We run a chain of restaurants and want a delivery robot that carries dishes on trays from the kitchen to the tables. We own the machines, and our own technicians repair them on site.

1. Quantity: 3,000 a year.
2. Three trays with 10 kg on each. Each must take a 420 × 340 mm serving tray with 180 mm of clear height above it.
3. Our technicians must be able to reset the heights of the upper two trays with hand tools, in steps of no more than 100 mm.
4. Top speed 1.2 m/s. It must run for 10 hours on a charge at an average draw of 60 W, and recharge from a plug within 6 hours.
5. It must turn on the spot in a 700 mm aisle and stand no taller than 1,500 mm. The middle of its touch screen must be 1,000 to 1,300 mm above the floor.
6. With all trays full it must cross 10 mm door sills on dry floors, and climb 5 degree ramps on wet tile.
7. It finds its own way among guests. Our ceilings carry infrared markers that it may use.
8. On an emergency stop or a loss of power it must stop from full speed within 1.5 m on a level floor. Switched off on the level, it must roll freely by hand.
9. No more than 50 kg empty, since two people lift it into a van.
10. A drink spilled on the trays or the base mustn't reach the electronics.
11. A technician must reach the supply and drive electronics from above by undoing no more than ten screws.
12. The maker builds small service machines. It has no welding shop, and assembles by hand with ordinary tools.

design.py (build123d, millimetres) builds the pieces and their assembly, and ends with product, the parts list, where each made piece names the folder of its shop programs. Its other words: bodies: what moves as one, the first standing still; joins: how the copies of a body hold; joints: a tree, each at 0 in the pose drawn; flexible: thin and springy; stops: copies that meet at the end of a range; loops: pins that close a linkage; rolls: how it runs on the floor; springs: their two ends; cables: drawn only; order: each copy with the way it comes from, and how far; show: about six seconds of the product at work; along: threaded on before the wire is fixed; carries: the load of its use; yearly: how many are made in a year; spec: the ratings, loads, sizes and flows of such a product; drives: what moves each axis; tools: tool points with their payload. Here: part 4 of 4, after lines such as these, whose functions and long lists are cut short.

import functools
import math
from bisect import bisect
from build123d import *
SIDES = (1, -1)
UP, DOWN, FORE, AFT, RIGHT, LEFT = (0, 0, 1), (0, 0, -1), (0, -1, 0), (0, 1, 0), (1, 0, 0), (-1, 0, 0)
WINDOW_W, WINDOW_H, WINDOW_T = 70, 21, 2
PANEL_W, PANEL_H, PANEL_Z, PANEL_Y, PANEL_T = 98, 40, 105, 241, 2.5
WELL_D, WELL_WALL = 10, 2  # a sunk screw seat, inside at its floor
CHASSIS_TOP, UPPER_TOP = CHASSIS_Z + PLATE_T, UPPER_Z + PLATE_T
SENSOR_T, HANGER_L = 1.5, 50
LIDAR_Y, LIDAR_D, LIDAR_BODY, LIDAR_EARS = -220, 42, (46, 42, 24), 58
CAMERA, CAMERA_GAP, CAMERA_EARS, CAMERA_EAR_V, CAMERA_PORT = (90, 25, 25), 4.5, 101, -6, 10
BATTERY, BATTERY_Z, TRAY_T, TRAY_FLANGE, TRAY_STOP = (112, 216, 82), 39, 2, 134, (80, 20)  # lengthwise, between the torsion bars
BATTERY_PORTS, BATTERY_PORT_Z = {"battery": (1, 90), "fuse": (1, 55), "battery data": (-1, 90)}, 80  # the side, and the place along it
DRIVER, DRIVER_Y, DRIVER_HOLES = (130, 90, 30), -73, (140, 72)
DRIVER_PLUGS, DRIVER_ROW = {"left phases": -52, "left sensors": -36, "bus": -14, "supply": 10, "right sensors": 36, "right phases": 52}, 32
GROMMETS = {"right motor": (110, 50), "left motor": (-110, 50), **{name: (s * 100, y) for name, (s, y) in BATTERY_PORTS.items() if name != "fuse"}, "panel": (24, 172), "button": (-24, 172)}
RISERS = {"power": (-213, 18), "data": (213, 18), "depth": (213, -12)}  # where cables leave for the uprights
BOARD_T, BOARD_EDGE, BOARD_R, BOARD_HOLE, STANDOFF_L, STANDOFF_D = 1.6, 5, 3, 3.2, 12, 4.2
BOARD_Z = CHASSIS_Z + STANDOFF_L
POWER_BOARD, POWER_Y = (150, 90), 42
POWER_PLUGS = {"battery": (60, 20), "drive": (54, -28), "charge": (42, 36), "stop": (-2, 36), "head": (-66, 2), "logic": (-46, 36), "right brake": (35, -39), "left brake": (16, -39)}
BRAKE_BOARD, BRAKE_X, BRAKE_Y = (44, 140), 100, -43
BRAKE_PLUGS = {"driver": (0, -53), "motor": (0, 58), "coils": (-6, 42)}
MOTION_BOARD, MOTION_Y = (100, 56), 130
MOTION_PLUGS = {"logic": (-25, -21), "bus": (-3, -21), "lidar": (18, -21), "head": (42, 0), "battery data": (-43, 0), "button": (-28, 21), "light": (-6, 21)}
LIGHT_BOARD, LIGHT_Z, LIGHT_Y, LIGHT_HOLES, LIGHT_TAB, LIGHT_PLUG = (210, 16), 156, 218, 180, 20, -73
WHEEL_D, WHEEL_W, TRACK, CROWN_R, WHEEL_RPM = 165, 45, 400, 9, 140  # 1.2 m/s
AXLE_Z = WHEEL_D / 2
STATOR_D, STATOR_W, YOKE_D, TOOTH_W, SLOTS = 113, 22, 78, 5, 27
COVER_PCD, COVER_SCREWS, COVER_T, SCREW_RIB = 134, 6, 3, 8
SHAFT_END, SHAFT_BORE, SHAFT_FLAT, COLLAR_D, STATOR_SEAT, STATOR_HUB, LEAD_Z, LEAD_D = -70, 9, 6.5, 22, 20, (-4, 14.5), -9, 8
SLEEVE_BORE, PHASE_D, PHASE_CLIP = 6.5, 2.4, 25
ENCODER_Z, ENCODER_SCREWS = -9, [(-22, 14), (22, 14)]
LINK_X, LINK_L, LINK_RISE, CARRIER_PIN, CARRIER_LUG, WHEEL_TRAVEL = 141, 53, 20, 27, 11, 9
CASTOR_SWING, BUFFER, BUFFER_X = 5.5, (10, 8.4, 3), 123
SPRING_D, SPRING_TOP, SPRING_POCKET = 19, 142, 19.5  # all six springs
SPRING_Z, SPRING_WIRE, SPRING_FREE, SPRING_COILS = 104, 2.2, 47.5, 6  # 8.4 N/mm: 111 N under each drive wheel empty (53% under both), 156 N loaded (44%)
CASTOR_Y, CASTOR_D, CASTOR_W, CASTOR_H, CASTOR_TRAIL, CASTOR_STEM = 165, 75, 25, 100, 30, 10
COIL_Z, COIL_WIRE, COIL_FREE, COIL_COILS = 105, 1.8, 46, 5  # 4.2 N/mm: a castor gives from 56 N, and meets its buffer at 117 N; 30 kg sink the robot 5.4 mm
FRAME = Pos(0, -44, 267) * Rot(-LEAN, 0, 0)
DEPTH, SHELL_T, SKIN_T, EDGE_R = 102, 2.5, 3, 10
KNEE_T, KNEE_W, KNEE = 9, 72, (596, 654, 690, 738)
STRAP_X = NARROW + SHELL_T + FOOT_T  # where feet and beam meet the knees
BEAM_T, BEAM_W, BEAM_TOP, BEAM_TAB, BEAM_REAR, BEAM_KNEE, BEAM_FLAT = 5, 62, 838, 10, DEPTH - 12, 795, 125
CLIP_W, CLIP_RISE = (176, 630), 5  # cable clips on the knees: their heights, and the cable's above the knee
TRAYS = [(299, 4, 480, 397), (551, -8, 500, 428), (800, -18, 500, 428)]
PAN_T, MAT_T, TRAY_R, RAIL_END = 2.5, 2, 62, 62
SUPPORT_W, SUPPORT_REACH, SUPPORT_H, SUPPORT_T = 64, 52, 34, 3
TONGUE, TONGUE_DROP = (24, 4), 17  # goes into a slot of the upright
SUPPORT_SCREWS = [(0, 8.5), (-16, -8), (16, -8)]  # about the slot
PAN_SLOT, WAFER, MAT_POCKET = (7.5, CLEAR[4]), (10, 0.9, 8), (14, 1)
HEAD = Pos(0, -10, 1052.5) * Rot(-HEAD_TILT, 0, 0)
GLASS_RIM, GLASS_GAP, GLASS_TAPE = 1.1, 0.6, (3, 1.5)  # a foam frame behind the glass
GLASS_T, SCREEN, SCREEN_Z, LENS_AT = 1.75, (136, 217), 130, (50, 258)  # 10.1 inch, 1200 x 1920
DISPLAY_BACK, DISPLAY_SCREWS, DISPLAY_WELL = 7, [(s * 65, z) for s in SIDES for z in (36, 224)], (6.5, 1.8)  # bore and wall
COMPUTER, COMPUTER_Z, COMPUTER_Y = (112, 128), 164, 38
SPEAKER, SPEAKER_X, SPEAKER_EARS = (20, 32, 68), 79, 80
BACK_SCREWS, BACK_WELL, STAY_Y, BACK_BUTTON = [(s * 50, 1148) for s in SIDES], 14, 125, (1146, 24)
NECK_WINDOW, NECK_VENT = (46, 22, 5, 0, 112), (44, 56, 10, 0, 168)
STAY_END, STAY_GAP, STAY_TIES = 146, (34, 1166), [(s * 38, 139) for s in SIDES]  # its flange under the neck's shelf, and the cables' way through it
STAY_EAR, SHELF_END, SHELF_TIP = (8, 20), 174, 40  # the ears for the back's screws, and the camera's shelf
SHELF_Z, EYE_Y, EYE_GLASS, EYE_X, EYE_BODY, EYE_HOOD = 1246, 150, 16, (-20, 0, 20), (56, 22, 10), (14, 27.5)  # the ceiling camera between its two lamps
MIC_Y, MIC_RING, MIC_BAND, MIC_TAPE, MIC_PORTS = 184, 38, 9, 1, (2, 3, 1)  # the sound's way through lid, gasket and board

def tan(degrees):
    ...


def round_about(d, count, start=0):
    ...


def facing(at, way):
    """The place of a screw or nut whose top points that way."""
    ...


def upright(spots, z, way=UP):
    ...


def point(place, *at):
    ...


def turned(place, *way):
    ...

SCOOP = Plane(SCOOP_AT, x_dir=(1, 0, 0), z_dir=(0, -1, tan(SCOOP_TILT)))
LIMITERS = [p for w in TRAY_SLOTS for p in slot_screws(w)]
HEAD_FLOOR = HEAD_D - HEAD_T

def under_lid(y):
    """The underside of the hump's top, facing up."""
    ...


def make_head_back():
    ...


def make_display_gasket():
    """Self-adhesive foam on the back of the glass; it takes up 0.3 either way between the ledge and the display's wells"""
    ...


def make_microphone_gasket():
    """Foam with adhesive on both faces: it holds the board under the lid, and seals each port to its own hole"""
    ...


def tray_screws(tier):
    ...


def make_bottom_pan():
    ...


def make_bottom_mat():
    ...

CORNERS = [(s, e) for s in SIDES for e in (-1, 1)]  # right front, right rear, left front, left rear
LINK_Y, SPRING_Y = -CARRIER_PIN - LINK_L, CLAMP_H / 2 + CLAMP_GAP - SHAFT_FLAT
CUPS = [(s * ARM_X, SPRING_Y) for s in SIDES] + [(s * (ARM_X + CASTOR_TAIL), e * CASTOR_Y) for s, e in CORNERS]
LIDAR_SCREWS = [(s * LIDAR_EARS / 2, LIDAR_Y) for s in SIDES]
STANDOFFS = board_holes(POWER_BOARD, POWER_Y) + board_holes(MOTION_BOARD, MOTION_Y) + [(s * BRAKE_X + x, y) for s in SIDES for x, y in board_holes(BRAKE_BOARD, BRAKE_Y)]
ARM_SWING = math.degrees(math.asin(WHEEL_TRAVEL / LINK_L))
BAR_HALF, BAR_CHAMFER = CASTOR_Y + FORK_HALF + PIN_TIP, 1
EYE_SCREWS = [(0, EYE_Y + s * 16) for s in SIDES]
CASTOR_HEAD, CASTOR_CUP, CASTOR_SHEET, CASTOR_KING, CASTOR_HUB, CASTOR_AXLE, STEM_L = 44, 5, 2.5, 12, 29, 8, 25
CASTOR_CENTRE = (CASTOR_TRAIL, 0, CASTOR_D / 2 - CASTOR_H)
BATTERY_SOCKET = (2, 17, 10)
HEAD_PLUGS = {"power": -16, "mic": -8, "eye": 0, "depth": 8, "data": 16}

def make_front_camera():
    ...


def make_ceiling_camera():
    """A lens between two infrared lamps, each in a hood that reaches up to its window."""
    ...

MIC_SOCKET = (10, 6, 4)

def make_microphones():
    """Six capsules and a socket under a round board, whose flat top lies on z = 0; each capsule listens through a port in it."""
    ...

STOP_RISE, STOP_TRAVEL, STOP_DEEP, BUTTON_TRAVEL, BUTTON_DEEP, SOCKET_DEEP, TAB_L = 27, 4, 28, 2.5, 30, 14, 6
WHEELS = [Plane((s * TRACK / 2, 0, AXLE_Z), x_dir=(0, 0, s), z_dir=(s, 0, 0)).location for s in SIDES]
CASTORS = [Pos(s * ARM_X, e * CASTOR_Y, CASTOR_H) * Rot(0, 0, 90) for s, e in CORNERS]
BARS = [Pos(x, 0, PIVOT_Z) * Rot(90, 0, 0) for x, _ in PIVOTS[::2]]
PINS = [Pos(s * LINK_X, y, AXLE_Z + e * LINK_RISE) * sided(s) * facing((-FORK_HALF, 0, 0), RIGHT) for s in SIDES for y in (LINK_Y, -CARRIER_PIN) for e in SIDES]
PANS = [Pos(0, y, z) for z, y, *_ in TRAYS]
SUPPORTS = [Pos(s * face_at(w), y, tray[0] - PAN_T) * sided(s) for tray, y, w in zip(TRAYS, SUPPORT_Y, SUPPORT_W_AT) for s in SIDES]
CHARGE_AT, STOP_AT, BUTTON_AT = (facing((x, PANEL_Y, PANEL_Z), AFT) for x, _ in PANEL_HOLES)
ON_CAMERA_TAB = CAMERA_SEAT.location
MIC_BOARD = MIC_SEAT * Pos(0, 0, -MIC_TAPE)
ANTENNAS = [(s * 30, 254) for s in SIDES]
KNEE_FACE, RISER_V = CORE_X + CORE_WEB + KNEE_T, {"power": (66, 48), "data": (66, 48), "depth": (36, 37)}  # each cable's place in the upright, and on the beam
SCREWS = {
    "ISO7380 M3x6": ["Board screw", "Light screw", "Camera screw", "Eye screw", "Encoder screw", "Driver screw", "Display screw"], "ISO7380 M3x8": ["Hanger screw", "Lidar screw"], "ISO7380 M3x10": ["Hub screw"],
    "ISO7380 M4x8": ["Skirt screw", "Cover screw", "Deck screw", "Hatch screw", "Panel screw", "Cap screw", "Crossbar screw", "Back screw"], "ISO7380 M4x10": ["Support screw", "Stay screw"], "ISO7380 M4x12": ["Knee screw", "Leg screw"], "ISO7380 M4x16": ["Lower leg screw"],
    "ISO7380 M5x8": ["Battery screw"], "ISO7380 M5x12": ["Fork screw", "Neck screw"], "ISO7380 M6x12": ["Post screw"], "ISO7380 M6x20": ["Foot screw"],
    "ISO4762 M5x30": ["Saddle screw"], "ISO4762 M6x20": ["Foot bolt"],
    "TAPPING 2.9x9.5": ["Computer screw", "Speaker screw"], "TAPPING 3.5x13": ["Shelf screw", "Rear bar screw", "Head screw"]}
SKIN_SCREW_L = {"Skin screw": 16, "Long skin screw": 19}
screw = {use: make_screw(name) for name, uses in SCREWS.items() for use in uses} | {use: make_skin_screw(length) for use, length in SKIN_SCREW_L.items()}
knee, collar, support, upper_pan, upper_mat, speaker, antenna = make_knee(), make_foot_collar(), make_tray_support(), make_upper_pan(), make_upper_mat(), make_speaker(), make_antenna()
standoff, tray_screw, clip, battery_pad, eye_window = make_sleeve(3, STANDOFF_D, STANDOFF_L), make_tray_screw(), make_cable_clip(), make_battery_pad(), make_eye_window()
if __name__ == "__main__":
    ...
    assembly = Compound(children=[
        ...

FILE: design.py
        HEAD * Pos(0, GLASS_T + GLASS_TAPE[1]) * Rot(90, 0, 0) * make_display_gasket(),  # Display gasket-1
        *[HEAD * facing((x, DISPLAY_BACK + WELL_WALL, z), AFT) * screw["Display screw"] for x, z in DISPLAY_SCREWS],  # Display screw
        HEAD * Pos(LENS_AT[0], GLASS_T, LENS_AT[1]) * make_front_camera(),  # Front camera-1
        Pos(0, EYE_Y, SHELF_Z) * make_ceiling_camera(),  # Ceiling camera-1
        *[at * screw["Eye screw"] for at in upright(EYE_SCREWS, SHELF_Z + 2)],  # Eye screw
        MIC_BOARD * make_microphone_gasket(),  # Microphone gasket-1

        MIC_BOARD * make_microphones(),  # Microphone ring-1
        Location() * make_head_back(),  # Head back-1
        *[Pos(point(under_lid(EYE_Y), x, 0, 0)) * Pos(0, 0, (SHELL_T - WINDOW_T) / 2) * eye_window for x in EYE_X],  # Eye window
        *[facing((x, STAY_Y + WELL_WALL, z), AFT) * screw["Back screw"] for x, z in BACK_SCREWS],  # Back screw
        *[at * support for at in SUPPORTS],  # Tray support
        *[at * facing((-SUPPORT_T, y, z - TONGUE_DROP), LEFT) * screw["Support screw"] for at in SUPPORTS for y, z in SUPPORT_SCREWS],  # Support screw
        PANS[0] * make_bottom_pan(),  # Bottom pan-1
        *[at * upper_pan for at in PANS[1:]],  # Upper pan
        *[at * seat * tray_screw for tier, at in enumerate(PANS) for seat in upright(tray_screws(tier), 0)],  # Tray screw
        PANS[0] * make_bottom_mat(),  # Bottom mat-1
        *[at * upper_mat for at in PANS[1:]],  # Upper mat
    ])


# ---- The product

GREY, WHITE, DARK, BLACK = "#85868a plastic", "white plastic", "#333335 plastic", "black plastic"
ALLOY, SHEET, STEEL, PLAIN = "aluminium 6061-T6", "aluminium 5052-H32", "structural steel S355", "aluminium"
MADE = {
    ("PC-ABS", GREY): ["Skirt", "Front cover", "Foot collar", "Right inner cover", "Left inner cover", "Crossbar front", "Crossbar rear", "Head housing"],
    ("PC-ABS", WHITE): ["Rear cover", "Right outer cover", "Left outer cover", "Crossbar cap", "Head cradle", "Head back"],
    ("PC-ABS", DARK): ["Deck", "Hatch", "Switch panel"], ("PC", BLACK): ["Camera window"], ("acrylic", BLACK): ["Eye window"], ("PC", "#40e0f0 plastic"): ["Light diffuser"],
    ("PA6-GF30", BLACK): ["Spring cup"], ("silicone", "#333335 rubber"): ["Upper mat", "Bottom mat"], ("rubber", "black rubber"): ["Tyre"],
    (STEEL, "black paint"): ["Chassis plate", "Upper plate"], (SHEET, "black paint"): ["Sensor plate", "Battery tray"], (STEEL, "zinc steel"): ["Right foot", "Left foot", "Cross beam", "Neck", "Neck stay"],
    (SHEET, "#333335 paint"): ["Upper pan", "Bottom pan"], ("aluminium A380", "#333335 paint"): ["Tray support"], ("aluminium A380", PLAIN): ["Hub shell", "Hub cover"],
    (ALLOY, PLAIN): ["Fork", "Drive fork", "Drive arm", "Wheel carrier", "Castor arm", "Saddle", "Knee", "Right core", "Left core", "Post"], ("steel C45", "blackened steel"): ["Motor shaft", "Torsion bar"],
    ("spring steel", "blackened steel"): ["Drive spring", "Castor spring"], ("FR4", "green"): ["Power board", "Brake board", "Motion board", "Light board"], ("foam", "black rubber"): ["Display gasket", "Microphone gasket"]}
CASTOR = "swivel castor, stem or bolt hole 75 x 25, M10 x 25, 60 kg"
STOP = "emergency stop button for a 16 mm hole, red mushroom 30, twist release, two NC contacts 5 A"
BUTTON = "momentary push button for a 19 mm hole, stainless, 5 A"
SOCKET = "DC charge socket for a 5.5 x 2.5 plug, M12 neck, 30 V 10 A"
STATOR = "wound hub motor stator 113 x 22, 27 slots, with three Hall sensors, 24 V 250 W, 6.5 N m, 0.55 N m/A, 0.3 ohm a phase"


def bought(name, material, finish, grams, *threads):
    return {"bought": name, "material": material, "finish": finish, "grams": grams, **({"threads": list(threads)} if threads else {})}


def thread(male, d, pitch, z0, z1, x=0, y=0):
    return {"male": male, "d": d, "pitch": pitch, "from": [x, y, z0], "to": [x, y, z1]}


def copies(name, first, last=None):
    return [f"{name}-{k}" for k in range(first, (last or first) + 1)]


def share(name, k, each):
    """The k-th set of a piece that comes in sets."""
    return copies(name, each * (k - 1) + 1, each * k)


def put(names, way=None, travel=80):
    return {"put": names if isinstance(names, list) else [names], **({"from": list(way), "travel": travel} if way else {})}


def put_by(names, *path):
    return {**put(names), "path": [list(move) for move in path]}


def group(name, *steps):
    return {"group": name, "steps": list(steps)}


def hinge(name, on, moves, at, axis, **more):
    return {"name": name, "type": "hinge", "on": on, "moves": moves, "at": list(at), "axis": list(axis), **more}


def lead(d, *points, on=lambda p: "chassis", finish="black rubber"):
    """A cable through points, its corners rounded to a little over three diameters."""
    points, through = [Vector(p) for p in points], []
    ways = [(b - a).normalized() for a, b in zip(points, points[1:])]
    for corner, before, after in zip(points[1:], ways, ways[1:]):
        reach = 3.2 * d * tan(before.get_angle(after) / 2)
        reach = max(reach, d)
        through += [(corner - before * reach, before), (corner + after * reach, after)]
    through = [(points[0], ways[0]), *through, (points[-1], ways[-1])]
    return {"d": d, "finish": finish, "through": [[on(p), [round(v, 2) for v in p], [round(v, 3) for v in way]] for p, way in through]}


def plug(plugs, y, name, high):
    """A point in a board's plug, 1 above the board, and the point above it at a height."""
    x, v = plugs[name]
    return [(x, y + v, BOARD_Z + BOARD_T + 1), (x, y + v, high)]


power_plug, motion_plug = functools.partial(plug, POWER_PLUGS, POWER_Y), functools.partial(plug, MOTION_PLUGS, MOTION_Y)


def brake_plug(s, name, high):
    return [(s * BRAKE_X + x, y, z) for x, y, z in plug(BRAKE_PLUGS, BRAKE_Y, name, high)]


def driver_plug(name, high):
    return [(DRIVER_PLUGS[name], DRIVER_Y + DRIVER_ROW, z) for z in (CHASSIS_TOP + DRIVER[2] + 4, high)]


def battery_way(name, high):
    """From the battery's socket outward, under the torsion bar, which leaves its plug 20 of straight, and up through the chassis."""
    s, y = BATTERY_PORTS[name]
    return [(s * (BATTERY[0] / 2 + BATTERY_SOCKET[0]), y, BATTERY_PORT_Z), *grommet_way(name, BATTERY_PORT_Z, high)]


def grommet_way(name, low, high):
    return [(*GROMMETS[name], low), (*GROMMETS[name], high)]


def in_head(*points):
    return [point(HEAD, *p) for p in points]


def to_computer(name, depth):
    return in_head((HEAD_PLUGS[name], depth, NECK_WINDOW[4]), (HEAD_PLUGS[name], COMPUTER_Y + 9, NECK_WINDOW[4]))


def up_the_frame(name):
    """From under the upper plate, outside foot and knees, through the core's channel and over the beam."""
    x, y = RISERS[name]
    s, (v, over), clipped = math.copysign(1, x), RISER_V[name], KNEE_FACE + CLIP_RISE
    beside = STRAP_X + KNEE_T + 3.7
    way = [(beside, v, 30), (beside, v, 119), (clipped, v, 149), (clipped, v, 657), (beside, v, 691), (219, v, 798), (BEAM_FLAT, v, 847), (72, over, 847), (40, over, 847)]
    return [(x, y, 190), (x, y, UPPER_TOP + 14), *(point(FRAME, s * a, b, c) for a, b, c in way), *to_computer(name, 95)]


def motor_leads(k, s, side):
    """The motor's cable parts above the chassis: the phases go by the brake board, the sensors straight to the driver."""
    (x, y), on_carrier = GROMMETS[f"{side} motor"], lambda p: f"{side} carrier"
    start, fork = point(WHEELS[k], 0, 0, -24), (x, y, CHASSIS_TOP + 24)
    phases = [[point(WHEELS[k], u, -v, -24), point(WHEELS[k], u, -v, LEAD_Z - v), point(WHEELS[k], u, 2.5 - YOKE_D / 2, LEAD_Z - v)] for u, v in round_about(2.8, 3, 90)]
    sensors = [point(WHEELS[k], 0, 2.5, -24), point(WHEELS[k], 0, 2.5, LEAD_Z), point(WHEELS[k], 0, 19, LEAD_Z)]
    return [lead(7, start, (x - 3 * s, 0, AXLE_Z), (x, y, AXLE_Z), fork, on=lambda p: on_carrier(p) if p.Z < AXLE_Z + 1 and p.Y < y / 2 else "chassis"),
            lead(5.2, fork, (x, y, 184), *brake_plug(s, "motor", 184)[::-1], finish="yellow rubber"), lead(3, fork, (x, y, 203), *driver_plug(f"{side} sensors", 203)[::-1]),
            lead(5.2, *brake_plug(s, "driver", 194), *driver_plug(f"{side} phases", 194)[::-1], finish="yellow rubber"),
            lead(4, *power_plug(f"{side} brake", 172), *brake_plug(s, "coils", 172)[::-1]),
            *(lead(PHASE_D, *way, on=on_carrier, finish="yellow rubber") for way in phases), lead(3, *sensors, on=on_carrier)]


SIDE_NAMES = {1: "right", -1: "left"}
DRIVE_SIDES = [(k + 1, s, SIDE_NAMES[s]) for k, s in enumerate(SIDES)]
CASTOR_NAMES = [(k + 1, s, e, f"{SIDE_NAMES[s]} {'rear' if e > 0 else 'front'}") for k, (s, e) in enumerate(CORNERS)]
LEAN_UP, LEAN_DOWN, LEAN_FORE, LEAN_AFT = (turned(FRAME, *way) for way in (UP, DOWN, FORE, AFT))
SCREEN_FORE, SCREEN_AFT, CAMERA_FORE = turned(HEAD, *FORE), turned(HEAD, *AFT), tuple(SCOOP.z_dir)


def scaled(way, by):
    return [round(v * by, 2) for v in way]


def wheel_steps(k, s, side):
    out, inward = (s, 0, 0), (-s, 0, 0)
    bearing = lambda n: [f"Bearing inner ring-{n}", f"Bearing outer ring-{n}"]
    pins = lambda n: [put(share("Pivot pin", n, 2), inward), put(share("Circlip", n, 2), out, 8)]
    return [
        group(f"{side} cover", put(f"Hub cover-{k}"), put(bearing(2 * k - 1), out, 30), put(f"Code ring-{k}", out, 20)),
        group(f"{side} rotor", put(f"Hub shell-{k}"), put(bearing(2 * k), inward, 60), put(f"Magnet ring-{k}", inward, 50), put(f"Tyre-{k}", out, 60)),
        group(f"{side} motor", put(f"Motor shaft-{k}"), put([f"Key-{k}", f"Lead sleeve-{2 * k - 1}"], FORE, 20), put(f"Lead sleeve-{2 * k}", AFT, 20), put([f"Stator-{k}", f"Winding-{k}"], out, 50),
              put([f"Encoder board-{k}", f"Cable clip-{k + 6}"], inward, 80), put(share("Encoder screw", k, 2), inward),
              put(f"@{side} cover", inward), put(f"@{side} rotor", out), put(share("Hub screw", k, COVER_SCREWS), inward), put(f"Hub cap-{k}", out, 20)),
        *(group(f"arm {n}", put(f"Drive arm-{n}"), put(share("Bush", n, 4)[::2], RIGHT, 20), put(share("Bush", n, 4)[1::2], LEFT, 20)) for n in (2 * k - 1, 2 * k)),
        group(f"{side} fork", put(f"Drive fork-{k}"), put(share("Spring pin", k, 2), UP, 20)),
        group(f"{side} drive", put(f"Wheel carrier-{k}"), put(f"@arm {2 * k - 1}", FORE, 40), put(f"@arm {2 * k}", FORE, 40), *pins(2 * k), put(f"@{side} fork", FORE, 40), *pins(2 * k - 1),
              put(f"@{side} motor", AFT, 200), put(f"Saddle-{k}", AFT, 100), put(share("Saddle screw", k, 4), AFT, 100)),
        put(f"@{side} drive", DOWN, 200), put(share("Fork screw", k, 4), UP, 60)]  # at full droop its own weight seats it on the spring


def castor_steps(k, s, e, name):
    return [
        group(f"{name} fork", put(f"Fork-{k}"), put(f"Short bush-{2 * k - 1}", (0, -e, 0), 12), put(f"Short bush-{2 * k}", (0, e, 0), 12)), put(f"@{name} fork", DOWN, 40), put(share("Fork screw", k + 2, 4), UP, 60),
        group(f"{name} castor", put(f"Castor arm-{k}"), put([f"Castor head-{k}", f"Castor fork-{k}", f"Castor wheel-{k}"], DOWN, 50), put(f"Castor nut-{k}", UP, 30)), put(f"@{name} castor", DOWN, 150)]


def upright_steps(k, s, side):
    out, inward, side = (s, 0, 0), (-s, 0, 0), side.capitalize()
    return [group(f"{side} upright", put(f"{side} core-1"), put(share("Knee", k, 2), out, 50), put(share("Frame pin", k + 1, 4), inward, 20), put(share("Knee screw", k, 8), inward, 40),
                  put(copies("Cable clip", *((3, 6) if s > 0 else (1, 2))), out, 20)),
            put(f"@{side} upright", out), put(share("Frame pin", 2 * k + 6, 2), inward, 20), put(share("Lower leg screw", k, 4), inward, 40)]


def cover_steps(k, s, side):
    out, inward, side = (s, 0, 0), (-s, 0, 0), side.capitalize()
    return [group(f"{side} lining", put(f"{side} inner cover-1"), put(share("Limiter", k, len(LIMITERS)), inward, 10), put(f"Port plug-{k}", LEAN_FORE, 10)),
            put(share("Frame pin", 2 * k + 5, 2), inward, 20), put(share("Leg screw", k, 4), inward, 40), put(f"@{side} lining", inward), put(f"Foot collar-{k}", inward), put(f"{side} outer cover-1", out),
            put(share("Skin screw", k, 2) + share("Long skin screw", k, 2), inward, 50)]


def tray_steps(tier, pan, mat):
    steps = [step for k, s, _ in DRIVE_SIDES for step in (put(f"Tray support-{2 * tier + k}", (-s, 0, 0), 40), put(share("Support screw", 2 * tier + k, 3), (-s, 0, 0), 80))]
    return [*steps, put_by(pan, (0, 0, 20), (0, -600, 0)), put(share("Tray screw", tier + 1, 4), UP, 20), put_by(mat, (0, 0, 30), (0, -600, 0))]


product = {
    "name": "Three-tray restaurant delivery robot",
    "yearly": 3000,
    "pieces": {
        **{name: {"folder": name.lower().replace(" ", "_"), "material": material, "finish": finish} for (material, finish), names in MADE.items() for name in names},
        **{use: {"bought": name, "finish": "blackened steel"} for name, uses in SCREWS.items() for use in uses},
        "Small clinch nut": {"bought": "CLINCH M4"}, "Large clinch nut": {"bought": "CLINCH M5"},
        "Foot nut": {"bought": "ISO7040 M6"}, "Castor nut": {"bought": "ISO4035 M10"},
        "Standoff": {"bought": f"STANDOFF M3x{STANDOFF_L}"}, "Buffer": {"bought": "FOOT 10x3"},
        "Bearing inner ring": {"bought": "BEARING 6003"}, "Bearing outer ring": {"bought": "BEARING 6003"},
        "Pivot pin": bought("clevis pin 10 f7 with a circlip groove, 55.2 under the head, hardened", "steel C45", "blackened steel", 38),
        "Circlip": {**bought("shaft circlip DIN 471 10 x 1, groove 9.6 x 1.1", "spring steel", "blackened steel", 0.43), "flexible": True},
        "Tray screw": bought("wafer-head socket screw M4 x 8, head 10 x 0.9", "stainless steel 304", "stainless steel", 1.2, thread(True, 4, 0.7, 0, -WAFER[2])),
        "Bush": bought("flanged plain bush 10 x 12 x 10, flange 18, plastic", "filled pa6 with solid lubricant", "dark grey plastic", 0.71),
        "Short bush": bought("flanged plain bush 10 x 12 x 5, flange 18, plastic", "filled pa6 with solid lubricant", "dark grey plastic", 0.45),
        "Key": bought("parallel key 6 x 6 x 14, round ends", "steel C45", "bright steel", 3.59),
        "Lead sleeve": bought("silicone cable sleeve 6.5 x 8 x 8", "silicone", "black rubber", 0.2),
        "Hub cap": bought("rubber-covered end cap for a 28 bore, 4 wide", "rubber NBR", "black rubber", 4),
        "Spring pin": bought("slotted spring pin ISO 8752 4 x 12, heavy duty", "spring steel", "blackened steel", 0.7),
        "Cross pin": bought("slotted spring pin ISO 8752 4 x 18, heavy duty", "spring steel", "blackened steel", 1.1),
        "Frame pin": bought("slotted spring pin ISO 8752 5 x 12, heavy duty", "spring steel", "blackened steel", 1.1),
        "Limiter": bought("knurled compression limiter 5 x 6.6 x 2.5, steel", "zinc steel", "zinc steel", 0.3),
        **{use: bought(f"countersunk tapping screw ISO 7050 ST3.5 x {length}", "steel", "blackened steel", round(0.06 * length, 1), thread(True, 3.5, -1.3, -2, -length)) for use, length in SKIN_SCREW_L.items()},
        "Grommet": {**bought("nylon snap grommet for a 25 mm hole in a 3 mm panel, bore 22", "PA6", BLACK, 1.1), "flexible": True},
        "Open grommet": {**bought("open-sided nylon snap grommet for a 12 mm hole in a 3 mm panel, bore 10", "PA6", BLACK, 0.3), "flexible": True},
        "Port plug": {**bought("hole plug 6 mm, flat head 8.5, panel 0.8 to 2.5", "PA6", BLACK, 0.1), "flexible": True},
        "Cable clip": bought("self-adhesive nylon cable clip 14 x 14, for cables of 4 to 5", "PA6", BLACK, 0.5),
        "Hanger": bought("hexagon standoff M3 x 50, female-female, 5.5 across flats, brass", "brass", "brass", 10.38, thread(False, 3, 0.5, 0, 8), thread(False, 3, 0.5, HANGER_L, HANGER_L - 8)),
        "Castor head": bought(CASTOR, "zinc steel", "zinc steel", 63, thread(True, CASTOR_STEM, 1.5, 0, STEM_L)),
        "Castor fork": bought(CASTOR, "zinc steel", "zinc steel", 118),
        "Castor wheel": bought(CASTOR, "rubber", "black rubber", 101),
        "Stator": bought(STATOR, "electrical steel M400-50A", "steel", 780, *(thread(False, 3, 0.5, ENCODER_Z, -2, x, y) for x, y in ENCODER_SCREWS)),
        "Winding": bought(STATOR, "copper", "copper", 380),
        "Magnet ring": bought("hub motor rotor ring 127 x 25 with 30 neodymium magnets", "steel", "nickel", 445),
        "Encoder board": bought("1024-line optical encoder board, 5 V", "FR4", "green", 5),
        "Code ring": bought("reflective code ring 42 x 60 x 3, 1024 lines", "aluminium", "chrome", 12),
        "Battery": bought("lithium-ion battery pack 25.2 V 30 Ah with protection board (BMS, 40 A), thermistor and 40 A blade fuse", "ABS", "#1f4fa0 plastic", 4550),
        "Battery pad": bought("self-adhesive EPDM foam tape 20 x 6", "foam", "black rubber", 1.1),
        "Hatch seal": bought("self-adhesive EPDM foam tape 6 x 3", "foam", "black rubber", 3),
        "Motor driver": bought("two-channel hub servo driver 24 V, 2 x 15 A, 30 A peak, CAN", "aluminium", "black paint", 420),
        "Lidar": bought("sealed 2D lidar, 5 V 2 W, 25 m", "PC", BLACK, 110, *(thread(False, 3, 0.5, 0, 7, x) for x, _ in LIDAR_SCREWS)),
        "Depth camera": bought("depth camera 90 x 25 x 25, USB, 5 V 2.5 W", "aluminium", "black paint", 75),
        "Computer": bought("eight-core single-board computer with heat spreader, 4G and Wi-Fi, 12 V 10 W", "FR4", "green", 260),
        "Display": bought("10.1 inch touch display 1200 x 1920 with bonded cover glass and metal back, 12 V 4 W", "glass", "#141416 plastic", 420,
                          *({"male": False, "d": 3, "pitch": 0.5, "from": [x, DISPLAY_BACK, z], "to": [x, 2, z]} for x, z in DISPLAY_SCREWS)),
        "Speaker": bought("boxed loudspeaker 4 ohm 3 W", "ABS", BLACK, 45),
        "Front camera": bought("camera module 10 x 10, 3.3 V", "ABS", BLACK, 1),
        "Antenna": bought("self-adhesive film antenna 40 x 12", "PET", BLACK, 1),
        "Ceiling camera": bought("infrared camera module with two pulsed 850 nm lamps, USB, 5 V 2.5 W", "ABS", BLACK, 30),
        "Microphone ring": bought("six-microphone array board, bottom-port MEMS, USB, 5 V", "FR4", "green", 6),
        "Stop body": bought(STOP, "pa6", BLACK, 5, thread(True, 16, 1, -9.5, -0.5)),
        "Stop head": bought(STOP, "pa6", "red plastic", 6),
        "Stop nut": bought(STOP, "pa6", "grey plastic", 1.5, thread(False, 16, 1, 0, 4)),
        "Stop contacts": bought(STOP, "pa6", "grey plastic", 5),
        "Power button body": bought(BUTTON, "stainless steel 304", "stainless steel", 21.6, thread(True, 19, 1, 0, -16)),
        "Power button cap": bought(BUTTON, "stainless steel 304", "stainless steel", 3.6),
        "Power button nut": bought(BUTTON, "nickel brass", "nickel", 4.2, thread(False, 19, 1, 0, 3.6)),
        "Charge socket": bought(SOCKET, "pa6, glass-filled", BLACK, 2.6, thread(True, 12, 1, -SOCKET_DEEP, 0)),
        "Charge socket nut": bought(SOCKET, "brass, nickel-plated", "nickel", 2.07, thread(False, 12, 1, 0, 4.3))},
    "bodies": {
        "chassis": ["Chassis plate-1"],
        **{f"{side} {level} arm": [f"Drive arm-{n}", *share("Bush", n, 4)] for k, _, side in DRIVE_SIDES for level, n in (("upper", 2 * k - 1), ("lower", 2 * k))},
        **{f"{side} carrier": [f"{name}-{k}" for name in ("Wheel carrier", "Saddle", "Motor shaft", "Key", "Stator", "Winding", "Encoder board")] + [f"Cable clip-{k + 6}"] + share("Saddle screw", k, 4)
           + share("Pivot pin", 2 * k, 2) + share("Circlip", 2 * k, 2) + share("Lead sleeve", k, 2) + share("Encoder screw", k, 2) + share("Bearing inner ring", k, 2) for k, _, side in DRIVE_SIDES},
        **{f"{side} wheel": [f"{name}-{k}" for name in ("Hub shell", "Hub cover", "Hub cap", "Magnet ring", "Tyre", "Code ring")] + share("Hub screw", k, COVER_SCREWS) + share("Bearing outer ring", k, 2) for k, _, side in DRIVE_SIDES},
        **{f"{side} castor arms": [f"Torsion bar-{k}", *(part for name in ("Castor arm", "Cross pin", "Castor head", "Castor nut") for part in share(name, k, 2))] for k, _, side in DRIVE_SIDES},
        **{f"{name} fork": [f"Castor fork-{k}"] for k, _, _, name in CASTOR_NAMES},
        **{f"{name} roller": [f"Castor wheel-{k}"] for k, _, _, name in CASTOR_NAMES},
        "stop head": ["Stop head-1"], "power cap": ["Power button cap-1"]},
    "joins": [
        *([part, "Chassis plate-1", "press"] for part in copies("Standoff", 1, len(STANDOFFS)) + copies("Small clinch nut", 1, 6) + copies("Large clinch nut", 5, 8)),
        *([part, plate, "snap"] for plate, parts in (("Chassis plate-1", copies("Grommet", 1, 6)), ("Upper plate-1", copies("Open grommet", 1, 3))) for part in parts),
        *([pin, f"Drive fork-{k}", "press"] for k in (1, 2) for pin in share("Spring pin", k, 2)),
        *([part, f"{side.capitalize()} inner cover-1", how] for k, _, side in DRIVE_SIDES for parts, how in ((share("Limiter", k, len(LIMITERS)), "press"), ([f"Port plug-{k}"], "snap")) for part in parts),
        *([part, "Chassis plate-1", "glue"] for part in copies("Buffer", 1, 6) + copies("Battery pad", 1, 2)),
        *([bush, f"Drive arm-{n}", "press"] for n in range(1, 5) for bush in share("Bush", n, 4)),
        *([part, f"{on}-{k}", "press"] for k in range(1, 5) for on, parts in (("Fork", share("Short bush", k, 2)), ("Castor arm", [f"Cross pin-{k}"])) for part in parts),
        *([pin, f"Torsion bar-{k}", "press"] for k in (1, 2) for pin in share("Cross pin", k, 2)),
        *([f"Circlip-{k}", f"Pivot pin-{k}", "snap"] for k in range(1, len(PINS) + 1)),
        *([pin, on, "press"] for k, on in enumerate(["Right foot-1", "Left foot-1", *copies("Knee", 1, 4) * 2]) for pin in share("Frame pin", k + 1, 2)),
        *([f"{a}-{k}", f"{b}-{k}", how] for k in (1, 2) for a, b, how in (("Stator", "Motor shaft", "press"), ("Magnet ring", "Hub shell", "glue"), ("Tyre", "Hub shell", "glue"), ("Code ring", "Hub cover", "glue"), ("Hub cap", "Hub shell", "press"), ("Saddle", "Motor shaft", "clamp"))),
        *([f"Bearing inner ring-{2 * k - 1}", f"Motor shaft-{k}", "press"] for k in (1, 2)),
        *([part, f"{on}-{k}", "glue"] for k in (1, 2) for on, parts in (("Motor shaft", share("Lead sleeve", k, 2)), ("Stator", [f"Cable clip-{k + 6}"])) for part in parts),
        *([ring, f"{seat}-{k}", "press"] for k in (1, 2) for ring, seat in zip(share("Bearing outer ring", k, 2), ("Hub cover", "Hub shell"))),
        *([part, "Neck-1", "press"] for part in copies("Large clinch nut", 1, 2)),
        *([nut, "Neck stay-1", "press"] for nut in copies("Large clinch nut", 3, 4) + copies("Small clinch nut", 19, 22)),
        *([nut, "Upper plate-1", "press"] for nut in copies("Small clinch nut", 7, 18) + copies("Small clinch nut", 23, 26)),
        *([f"Cable clip-{n + 1}", f"Knee-{k}", "glue"] for n, k in enumerate((4, 3, 2, 1, 2, 1))),
        *([part, "Head housing-1", "glue"] for part in copies("Antenna", 1, 2)),
        *([part, "Head back-1", "glue"] for part in copies("Eye window", 1, len(EYE_X)) + ["Microphone gasket-1"]),
        ["Microphone ring-1", "Microphone gasket-1", "glue"], ["Display gasket-1", "Display-1", "glue"], ["Hatch seal-1", "Upper plate-1", "glue"],
        *([collar, "Deck-1", "glue"] for collar in copies("Foot collar", 1, 2)),
        ["Camera window-1", "Front cover-1", "glue"], ["Light diffuser-1", "Rear cover-1", "glue"], ["Head cradle-1", "Crossbar front-1", "glue"], ["Front camera-1", "Display-1", "glue"],
        ["Bottom mat-1", "Bottom pan-1", "rests"], ["Upper mat-1", "Upper pan-1", "rests"], ["Upper mat-2", "Upper pan-2", "rests"]],  # the mats also hook over the pans' flanges
    "joints": [
        *(joint for k, s, side in DRIVE_SIDES for joint in (
            hinge(f"{side} suspension", "chassis", f"{side} upper arm", (s * LINK_X, LINK_Y, AXLE_Z + LINK_RISE), RIGHT, range=[-ARM_SWING, ARM_SWING]),
            hinge(f"{side} lower arm", "chassis", f"{side} lower arm", (s * LINK_X, LINK_Y, AXLE_Z - LINK_RISE), RIGHT),
            hinge(f"{side} carrier", f"{side} upper arm", f"{side} carrier", (s * LINK_X, -CARRIER_PIN, AXLE_Z + LINK_RISE), RIGHT),
            hinge(f"{side} wheel", f"{side} carrier", f"{side} wheel", (s * TRACK / 2, 0, AXLE_Z), RIGHT),
            hinge(f"{side} castor suspension", "chassis", f"{side} castor arms", BARS[k - 1].position, (0, -s, 0), range=[0, CASTOR_SWING]))),
        *(joint for k, s, e, name in CASTOR_NAMES for joint in (
            hinge(f"{name} swivel", f"{SIDE_NAMES[s]} castor arms", f"{name} fork", point(CASTORS[k - 1], 0, 0, 0), UP),
            hinge(f"{name} roller", f"{name} fork", f"{name} roller", point(CASTORS[k - 1], *CASTOR_CENTRE), RIGHT))),
        {"name": "emergency stop", "type": "slide", "on": "chassis", "moves": "stop head", "at": list(point(STOP_AT, 0, 0, STOP_RISE)), "axis": list(FORE), "range": [0, STOP_TRAVEL]},
        {"name": "power button", "type": "slide", "on": "chassis", "moves": "power cap", "at": list(point(BUTTON_AT, 0, 0, 2)), "axis": list(FORE), "range": [0, BUTTON_TRAVEL]}],
    "loops": [{"between": [f"{side} lower arm", f"{side} carrier"], "at": [s * LINK_X, -CARRIER_PIN, AXLE_Z - LINK_RISE], "axis": list(RIGHT)} for _, s, side in DRIVE_SIDES],
    "stops": [
        *({"joint": f"{side} suspension", "at": at, "between": pair} for k, _, side in DRIVE_SIDES
          for at, pair in ((-ARM_SWING, [f"Drive arm-{2 * k}", f"Drive fork-{k}"]), (ARM_SWING, [f"Wheel carrier-{k}", f"Buffer-{k}"]))),
        *({"joint": f"{SIDE_NAMES[s]} castor suspension", "at": at, "between": [f"Castor arm-{k}", stop]} for k, s, _, _ in CASTOR_NAMES for at, stop in ((0, f"Fork-{k}"), (CASTOR_SWING, f"Buffer-{k + 2}")))],
    "springs": [
        *({"copy": f"Drive spring-{k}", "from": [f"{side} carrier", [*CUPS[k - 1], SPRING_Z]], "to": ["chassis", [*CUPS[k - 1], SPRING_TOP]]} for k, _, side in DRIVE_SIDES),
        *({"copy": f"Castor spring-{k}", "from": [f"{SIDE_NAMES[s]} castor arms", [*CUPS[k + 1], COIL_Z]], "to": ["chassis", [*CUPS[k + 1], SPRING_TOP]]} for k, s, _, _ in CASTOR_NAMES)],
    "rolls": {"along": list(FORE), "wheels": [[f"{side} wheel", f"Tyre-{k}"] for k, _, side in DRIVE_SIDES] + [[f"{name} roller", f"Castor wheel-{k}"] for k, _, _, name in CASTOR_NAMES]},
    "drives": [{"joint": f"{side} wheel", "by": [f"Stator-{k}", f"Magnet ring-{k}"], "rated": 6.5, "peak": 13, "speed": 360 * WHEEL_RPM / 60, "brake": False} for k, _, side in DRIVE_SIDES],
    "tools": [{"on": mat, "at": [0, y, z + MAT_T], "payload_kg": 10} for mat, (z, y, *_) in zip(["Bottom mat-1", *copies("Upper mat", 1, 2)], TRAYS)],
    "carries": [{"on": [pan], "newtons": 100} for pan in ["Bottom pan-1", *copies("Upper pan", 1, 2)]],

    # Rails: battery 25.2 V behind a 30 A blade fuse on the power board, and one of 40 A in the pack that guards the lead; logic rail 25.2 V 5 A behind a transistor that the power button turns on and the motion board holds and lets go;
    # from it 12 V 3 A and 5 V 2 A, and 3.3 V 0.2 A on the motion board; motor rail 25.2 V 20 A behind relay K1; charge input 29.4 V 6.5 A through diodes and a 10 A fuse.
    # Motor rail -> motor driver -> brake board -> each hub motor's three phases; its Hall sensors and encoder share the cable through the hollow shaft, and go to the driver.
    # The stop has two channels, both armed by the motion board and cut by the charger. One NC contact feeds the precharge and K1, which closes once the driver is charged;
    # the other feeds the brake boards' relays. The motion board reads both channels and the motor rail, and doesn't arm again if one stayed live.
    # On a stop or any loss of supply the brake relays drop, part the motors from the driver and load each with three 3.3 ohm resistors: 42 N s/m in all, so 1.4 m/s2 at most from 1.2 m/s.
    # After 1.2 to 2.3 s a capacitor lets a further relay short the phases (197 N s/m). It stops in 0.8 m empty and 1.1 m loaded, and dives half a degree at most.
    # When it stands still on a level floor, and the stop is pressed or it is about to switch off by the button or on a flat battery, the motion board pulses a latching relay on each
    # brake board from the logic rail. That opens the phases and needs no current after, so the robot rolls freely by hand. Channel 2 blocks the pulse, and resets the relay as it goes live.
    # There is no holding brake: on a 5 degree ramp the phases stay shorted, and the loaded robot creeps at 0.25 m/s.
    # 5 V -> motion board -> lidar, light board, power button, the battery's thermistor and the driver's CAN bus. No two plugs of different jobs are alike.
    # 12 V up the left upright -> computer -> display, speakers, antennas, front camera, ceiling camera with its lamps, microphones; motion data and the depth camera's USB go up the right upright.
    "cables": [
        lead(7, *battery_way("battery", 178), *power_plug("battery", 178)[::-1], finish="red rubber"),
        lead(7, *power_plug("drive", 194), *driver_plug("supply", 194)[::-1], finish="red rubber"),
        *(cable for k, s, side in DRIVE_SIDES for cable in motor_leads(k - 1, s, side)),
        lead(3, *battery_way("battery data", 166), *motion_plug("battery data", 166)[::-1]),
        lead(4, point(CHARGE_AT, 0, 0, -SOCKET_DEEP - 4), *((x + 5, y, z) for x, y, z in grommet_way("panel", PANEL_Z, 176)), *power_plug("charge", 176)[::-1]),
        lead(4, point(STOP_AT, 0, 0, -STOP_DEEP), point(STOP_AT, 0, 0, -46), *((x - 5, y, z) for x, y, z in grommet_way("panel", PANEL_Z, 182)), *power_plug("stop", 182)[::-1], finish="yellow rubber"),
        lead(3, point(BUTTON_AT, 0, 0, -BUTTON_DEEP - 7), *grommet_way("button", PANEL_Z, 166), *motion_plug("button", 166)[::-1]),
        lead(4, *power_plug("logic", 164), *motion_plug("logic", 164)[::-1]),
        lead(3, *motion_plug("bus", 184), *driver_plug("bus", 184)[::-1]),
        lead(3, (12, LIDAR_Y + LIDAR_BODY[1] / 2, 172), (12, -170, 172), (14, -120, 204), *motion_plug("lidar", 204)[::-1]),
        lead(3, *motion_plug("light", 174), (LIGHT_PLUG, 184, 174), (LIGHT_PLUG, 200, LIGHT_Z - 2.5), (LIGHT_PLUG, LIGHT_Y, LIGHT_Z - 2.5)),
        lead(5, *power_plug("head", 190), *up_the_frame("power"), finish="red rubber"),
        lead(4, *motion_plug("head", 190), (150, RISERS["data"][1], 190), *up_the_frame("data")),
        lead(4, *(point(ON_CAMERA_TAB, x, CAMERA_EAR_V, CAMERA_PORT) for x in (CAMERA[0] / 2, 100)), (124, -150, 190), (150, RISERS["depth"][1], 190), *up_the_frame("depth"), finish="blue rubber"),
        lead(3, *((10, y, z) for y, z in ((EYE_Y + EYE_BODY[1] / 2, SHELF_Z + 7), (SHELF_END + 12, SHELF_Z + 7), (SHELF_END + 12, 1228), (STAY_END, 1228))), *in_head((HEAD_PLUGS["eye"], 86, 150)), *to_computer("eye", 86)),
        lead(3, point(MIC_BOARD, 0, 0, -BOARD_T - MIC_SOCKET[2]), (0, MIC_Y, 1234), (-32, MIC_Y, 1234), (-32, 152, 1230), (-8, 152, 1218), (-8, STAY_Y, 1214),  # its loop lets the head's back draw 80 aft, to be unplugged
             *in_head((HEAD_PLUGS["mic"], 86, 150)), *to_computer("mic", 86)),
        lead(0.6, *in_head((0, COMPUTER_Y, 222), (0, 7, 222)), finish="orange plastic"),
        lead(1, *in_head((40, COMPUTER_Y, 222), (40, 24, 222), (LENS_AT[0], 24, LENS_AT[1]), (LENS_AT[0], GLASS_T + 6, LENS_AT[1]))),
        *(lead(2, *in_head((s * 50, COMPUTER_Y, 160), (s * 50, 28, 160), (s * (SPEAKER_X - SPEAKER[0] / 2), 28, 160))) for s in SIDES),
        *(lead(1.1, *in_head((x, COMPUTER_Y + BOARD_T, 222), (x, 46, 222), (x, 46, z), (x, HEAD_FLOOR - 0.5, z))) for x, z in ANTENNAS)],
    "order": [
        put("Chassis plate-1"), put(copies("Small clinch nut", 5, 6) + copies("Large clinch nut", 5, 8), UP, 10),
        put(copies("Standoff", 1, len(STANDOFFS)) + copies("Small clinch nut", 1, 4) + copies("Spring cup", 1, 6), DOWN, 40), put(copies("Buffer", 1, 6) + copies("Battery pad", 1, 2), DOWN, 20), put(copies("Grommet", 1, 6), UP, 50),
        put(copies("Drive spring", 1, 2) + copies("Castor spring", 1, 4), DOWN),  # the chassis lies on its back, and the springs stand in their cups
        *(step for side in DRIVE_SIDES for step in wheel_steps(*side)),
        *(step for castor in CASTOR_NAMES for step in castor_steps(*castor)),
        put(copies("Torsion bar", 1, 2), AFT, 2 * BAR_HALF + 50), put(copies("Cross pin", 1, 4), DOWN, 30),  # the forks' screws are tightened last, so that the bars line them up
        group("battery", put("Battery tray-1"), put("Battery-1", UP, 100)), put("@battery", DOWN, 150), put(copies("Battery screw", 1, 4), DOWN, 150),
        put(["Motor driver-1", "Power board-1", "Motion board-1", *copies("Brake board", 1, 2)], UP, 60), put(copies("Driver screw", 1, 4) + copies("Board screw", 1, len(STANDOFFS)), UP, 60), put("Light board-1", AFT, 40), put(copies("Light screw", 1, 2), AFT, 40),
        put("Skirt-1", UP, 220), put(copies("Skirt screw", 1, 4), UP, 100), put(copies("Shelf screw", 1, 4), DOWN, 150),
        group("panel", put("Switch panel-1"), put(["Stop body-1", "Stop head-1"], AFT, 50), put("Stop nut-1", FORE), put("Stop contacts-1", FORE), put(["Power button body-1", "Power button cap-1"], AFT),
              put("Power button nut-1", FORE), put("Charge socket-1", AFT, 50), put("Charge socket nut-1", FORE)),
        put("@panel", AFT, 100), put(copies("Panel screw", 1, 2), DOWN, 150),
        group("lidar", put("Sensor plate-1"), put("Lidar-1", UP, 40), put(copies("Lidar screw", 1, 2), DOWN, 40)),
        group("front", put("Front cover-1"), put("Camera window-1", FORE, 40)), group("rear", put("Rear cover-1"), put("Light diffuser-1", AFT, 30)),
        group("top", put("Upper plate-1"), put([*copies("Open grommet", 1, 3), "Hatch seal-1"], UP, 20), put(copies("Small clinch nut", 7, 18) + copies("Small clinch nut", 23, 26) + copies("Post", 1, 6) + copies("Hanger", 1, 4), DOWN, 40), put(copies("Post screw", 1, 2) + copies("Hanger screw", 1, 4), UP, 30),
              put("Depth camera-1", CAMERA_FORE, 60), put(copies("Camera screw", 1, 2), CAMERA_FORE, 60), put(["Right foot-1", "Left foot-1"], UP, 40), put(copies("Frame pin", 1, 4), UP, 20), put(copies("Foot bolt", 1, 8) + copies("Foot screw", 1, 4), UP, 180), put(copies("Foot nut", 1, 8), DOWN, 100),
              put("@front", UP, 240), put("@rear", AFT, 400), put(copies("Cover screw", 1, 8), UP, 60), put_by("Deck-1", (0, 0, 4), scaled(LEAN_UP, 180)), put(copies("Deck screw", 1, 4), UP, 60),
              put("@lidar", DOWN, 100), put(copies("Hanger screw", 5, 8), DOWN, 50)),
        put("@top", UP, 120), put(copies("Post screw", 3, 8), DOWN, 150),
        *(step for side in DRIVE_SIDES for step in upright_steps(*side)), put("Cross beam-1", LEAN_UP),
        *(step for side in DRIVE_SIDES for step in cover_steps(*side)),
        put("Crossbar cap-1", LEAN_UP), put(copies("Cap screw", 1, 2), LEAN_UP, 40),
        group("stay", put("Neck stay-1"), put(copies("Large clinch nut", 3, 4), LEAN_UP, 8), put(copies("Small clinch nut", 19, 20), FORE, 8), put(copies("Small clinch nut", 21, 22), DOWN, 8)), put("@stay", UP, 60),
        group("neck", put("Neck-1"), put(copies("Large clinch nut", 1, 2), LEAN_UP, 8), put("Ceiling camera-1", UP, 40), put(copies("Eye screw", 1, 2), UP, 40)),
        put("@neck", LEAN_FORE), put(copies("Neck screw", 1, 4), LEAN_DOWN), put(copies("Stay screw", 1, 2), UP, 40), put("Crossbar rear-1", LEAN_AFT, 120), put(copies("Rear bar screw", 1, 2), LEAN_FORE, 120),
        group("brow", put("Crossbar front-1"), put("Head cradle-1", LEAN_FORE, 60)), put("@brow", LEAN_FORE, 60), put(copies("Crossbar screw", 1, 2), LEAN_FORE, 60),
        group("screen", put("Display-1"), put(["Front camera-1", "Display gasket-1"], SCREEN_AFT, 20)),
        group("head", put("Head housing-1"), put(["Computer-1", *copies("Speaker", 1, 2), *copies("Antenna", 1, 2)], SCREEN_FORE),
              put(copies("Computer screw", 1, 4) + copies("Speaker screw", 1, 4), SCREEN_FORE), put("@screen", SCREEN_FORE, 40), put(copies("Display screw", 1, 4), SCREEN_AFT)),
        put("@head", SCREEN_FORE), put(copies("Head screw", 1, 4), SCREEN_AFT, 120),
        group("back", put("Head back-1"), put(copies("Eye window", 1, len(EYE_X)), UP, 40), put_by("Microphone gasket-1", (0, 0, -20), (0, -160, 0)), put_by("Microphone ring-1", (0, 0, -20), (0, -160, 0))),
        put("@back", AFT, 180), put(copies("Back screw", 1, 2), AFT, 100),
        put("Hatch-1", UP, 60), put(copies("Hatch screw", 1, 4), UP, 60),  # the leads of lidar and head are plugged in through its opening first
        *tray_steps(0, "Bottom pan-1", "Bottom mat-1"), *tray_steps(1, "Upper pan-1", "Upper mat-1"), *tray_steps(2, "Upper pan-2", "Upper mat-2")],
    "show": [
        {"light": True, "seconds": 0.3},
        {"move": {"roll": 600}, "seconds": 2},
        {"move": {f"{side} {joint}": swing for *_, side in DRIVE_SIDES for joint, swing in (("suspension", ARM_SWING), ("castor suspension", CASTOR_SWING))}, "seconds": 0.5},
        {"move": {f"{side} {joint}": 0 for *_, side in DRIVE_SIDES for joint in ("suspension", "castor suspension")}, "seconds": 0.5},
        {"move": {f"{name} swivel": 180 for *_, name in CASTOR_NAMES}, "seconds": 0.8},
        {"move": {"roll": 0}, "seconds": 2}],
    "spec": {"size": [526, 493, 1320], "grams": 39000, "volts": 25.2, "watts": 60, "run_hours": 10}}
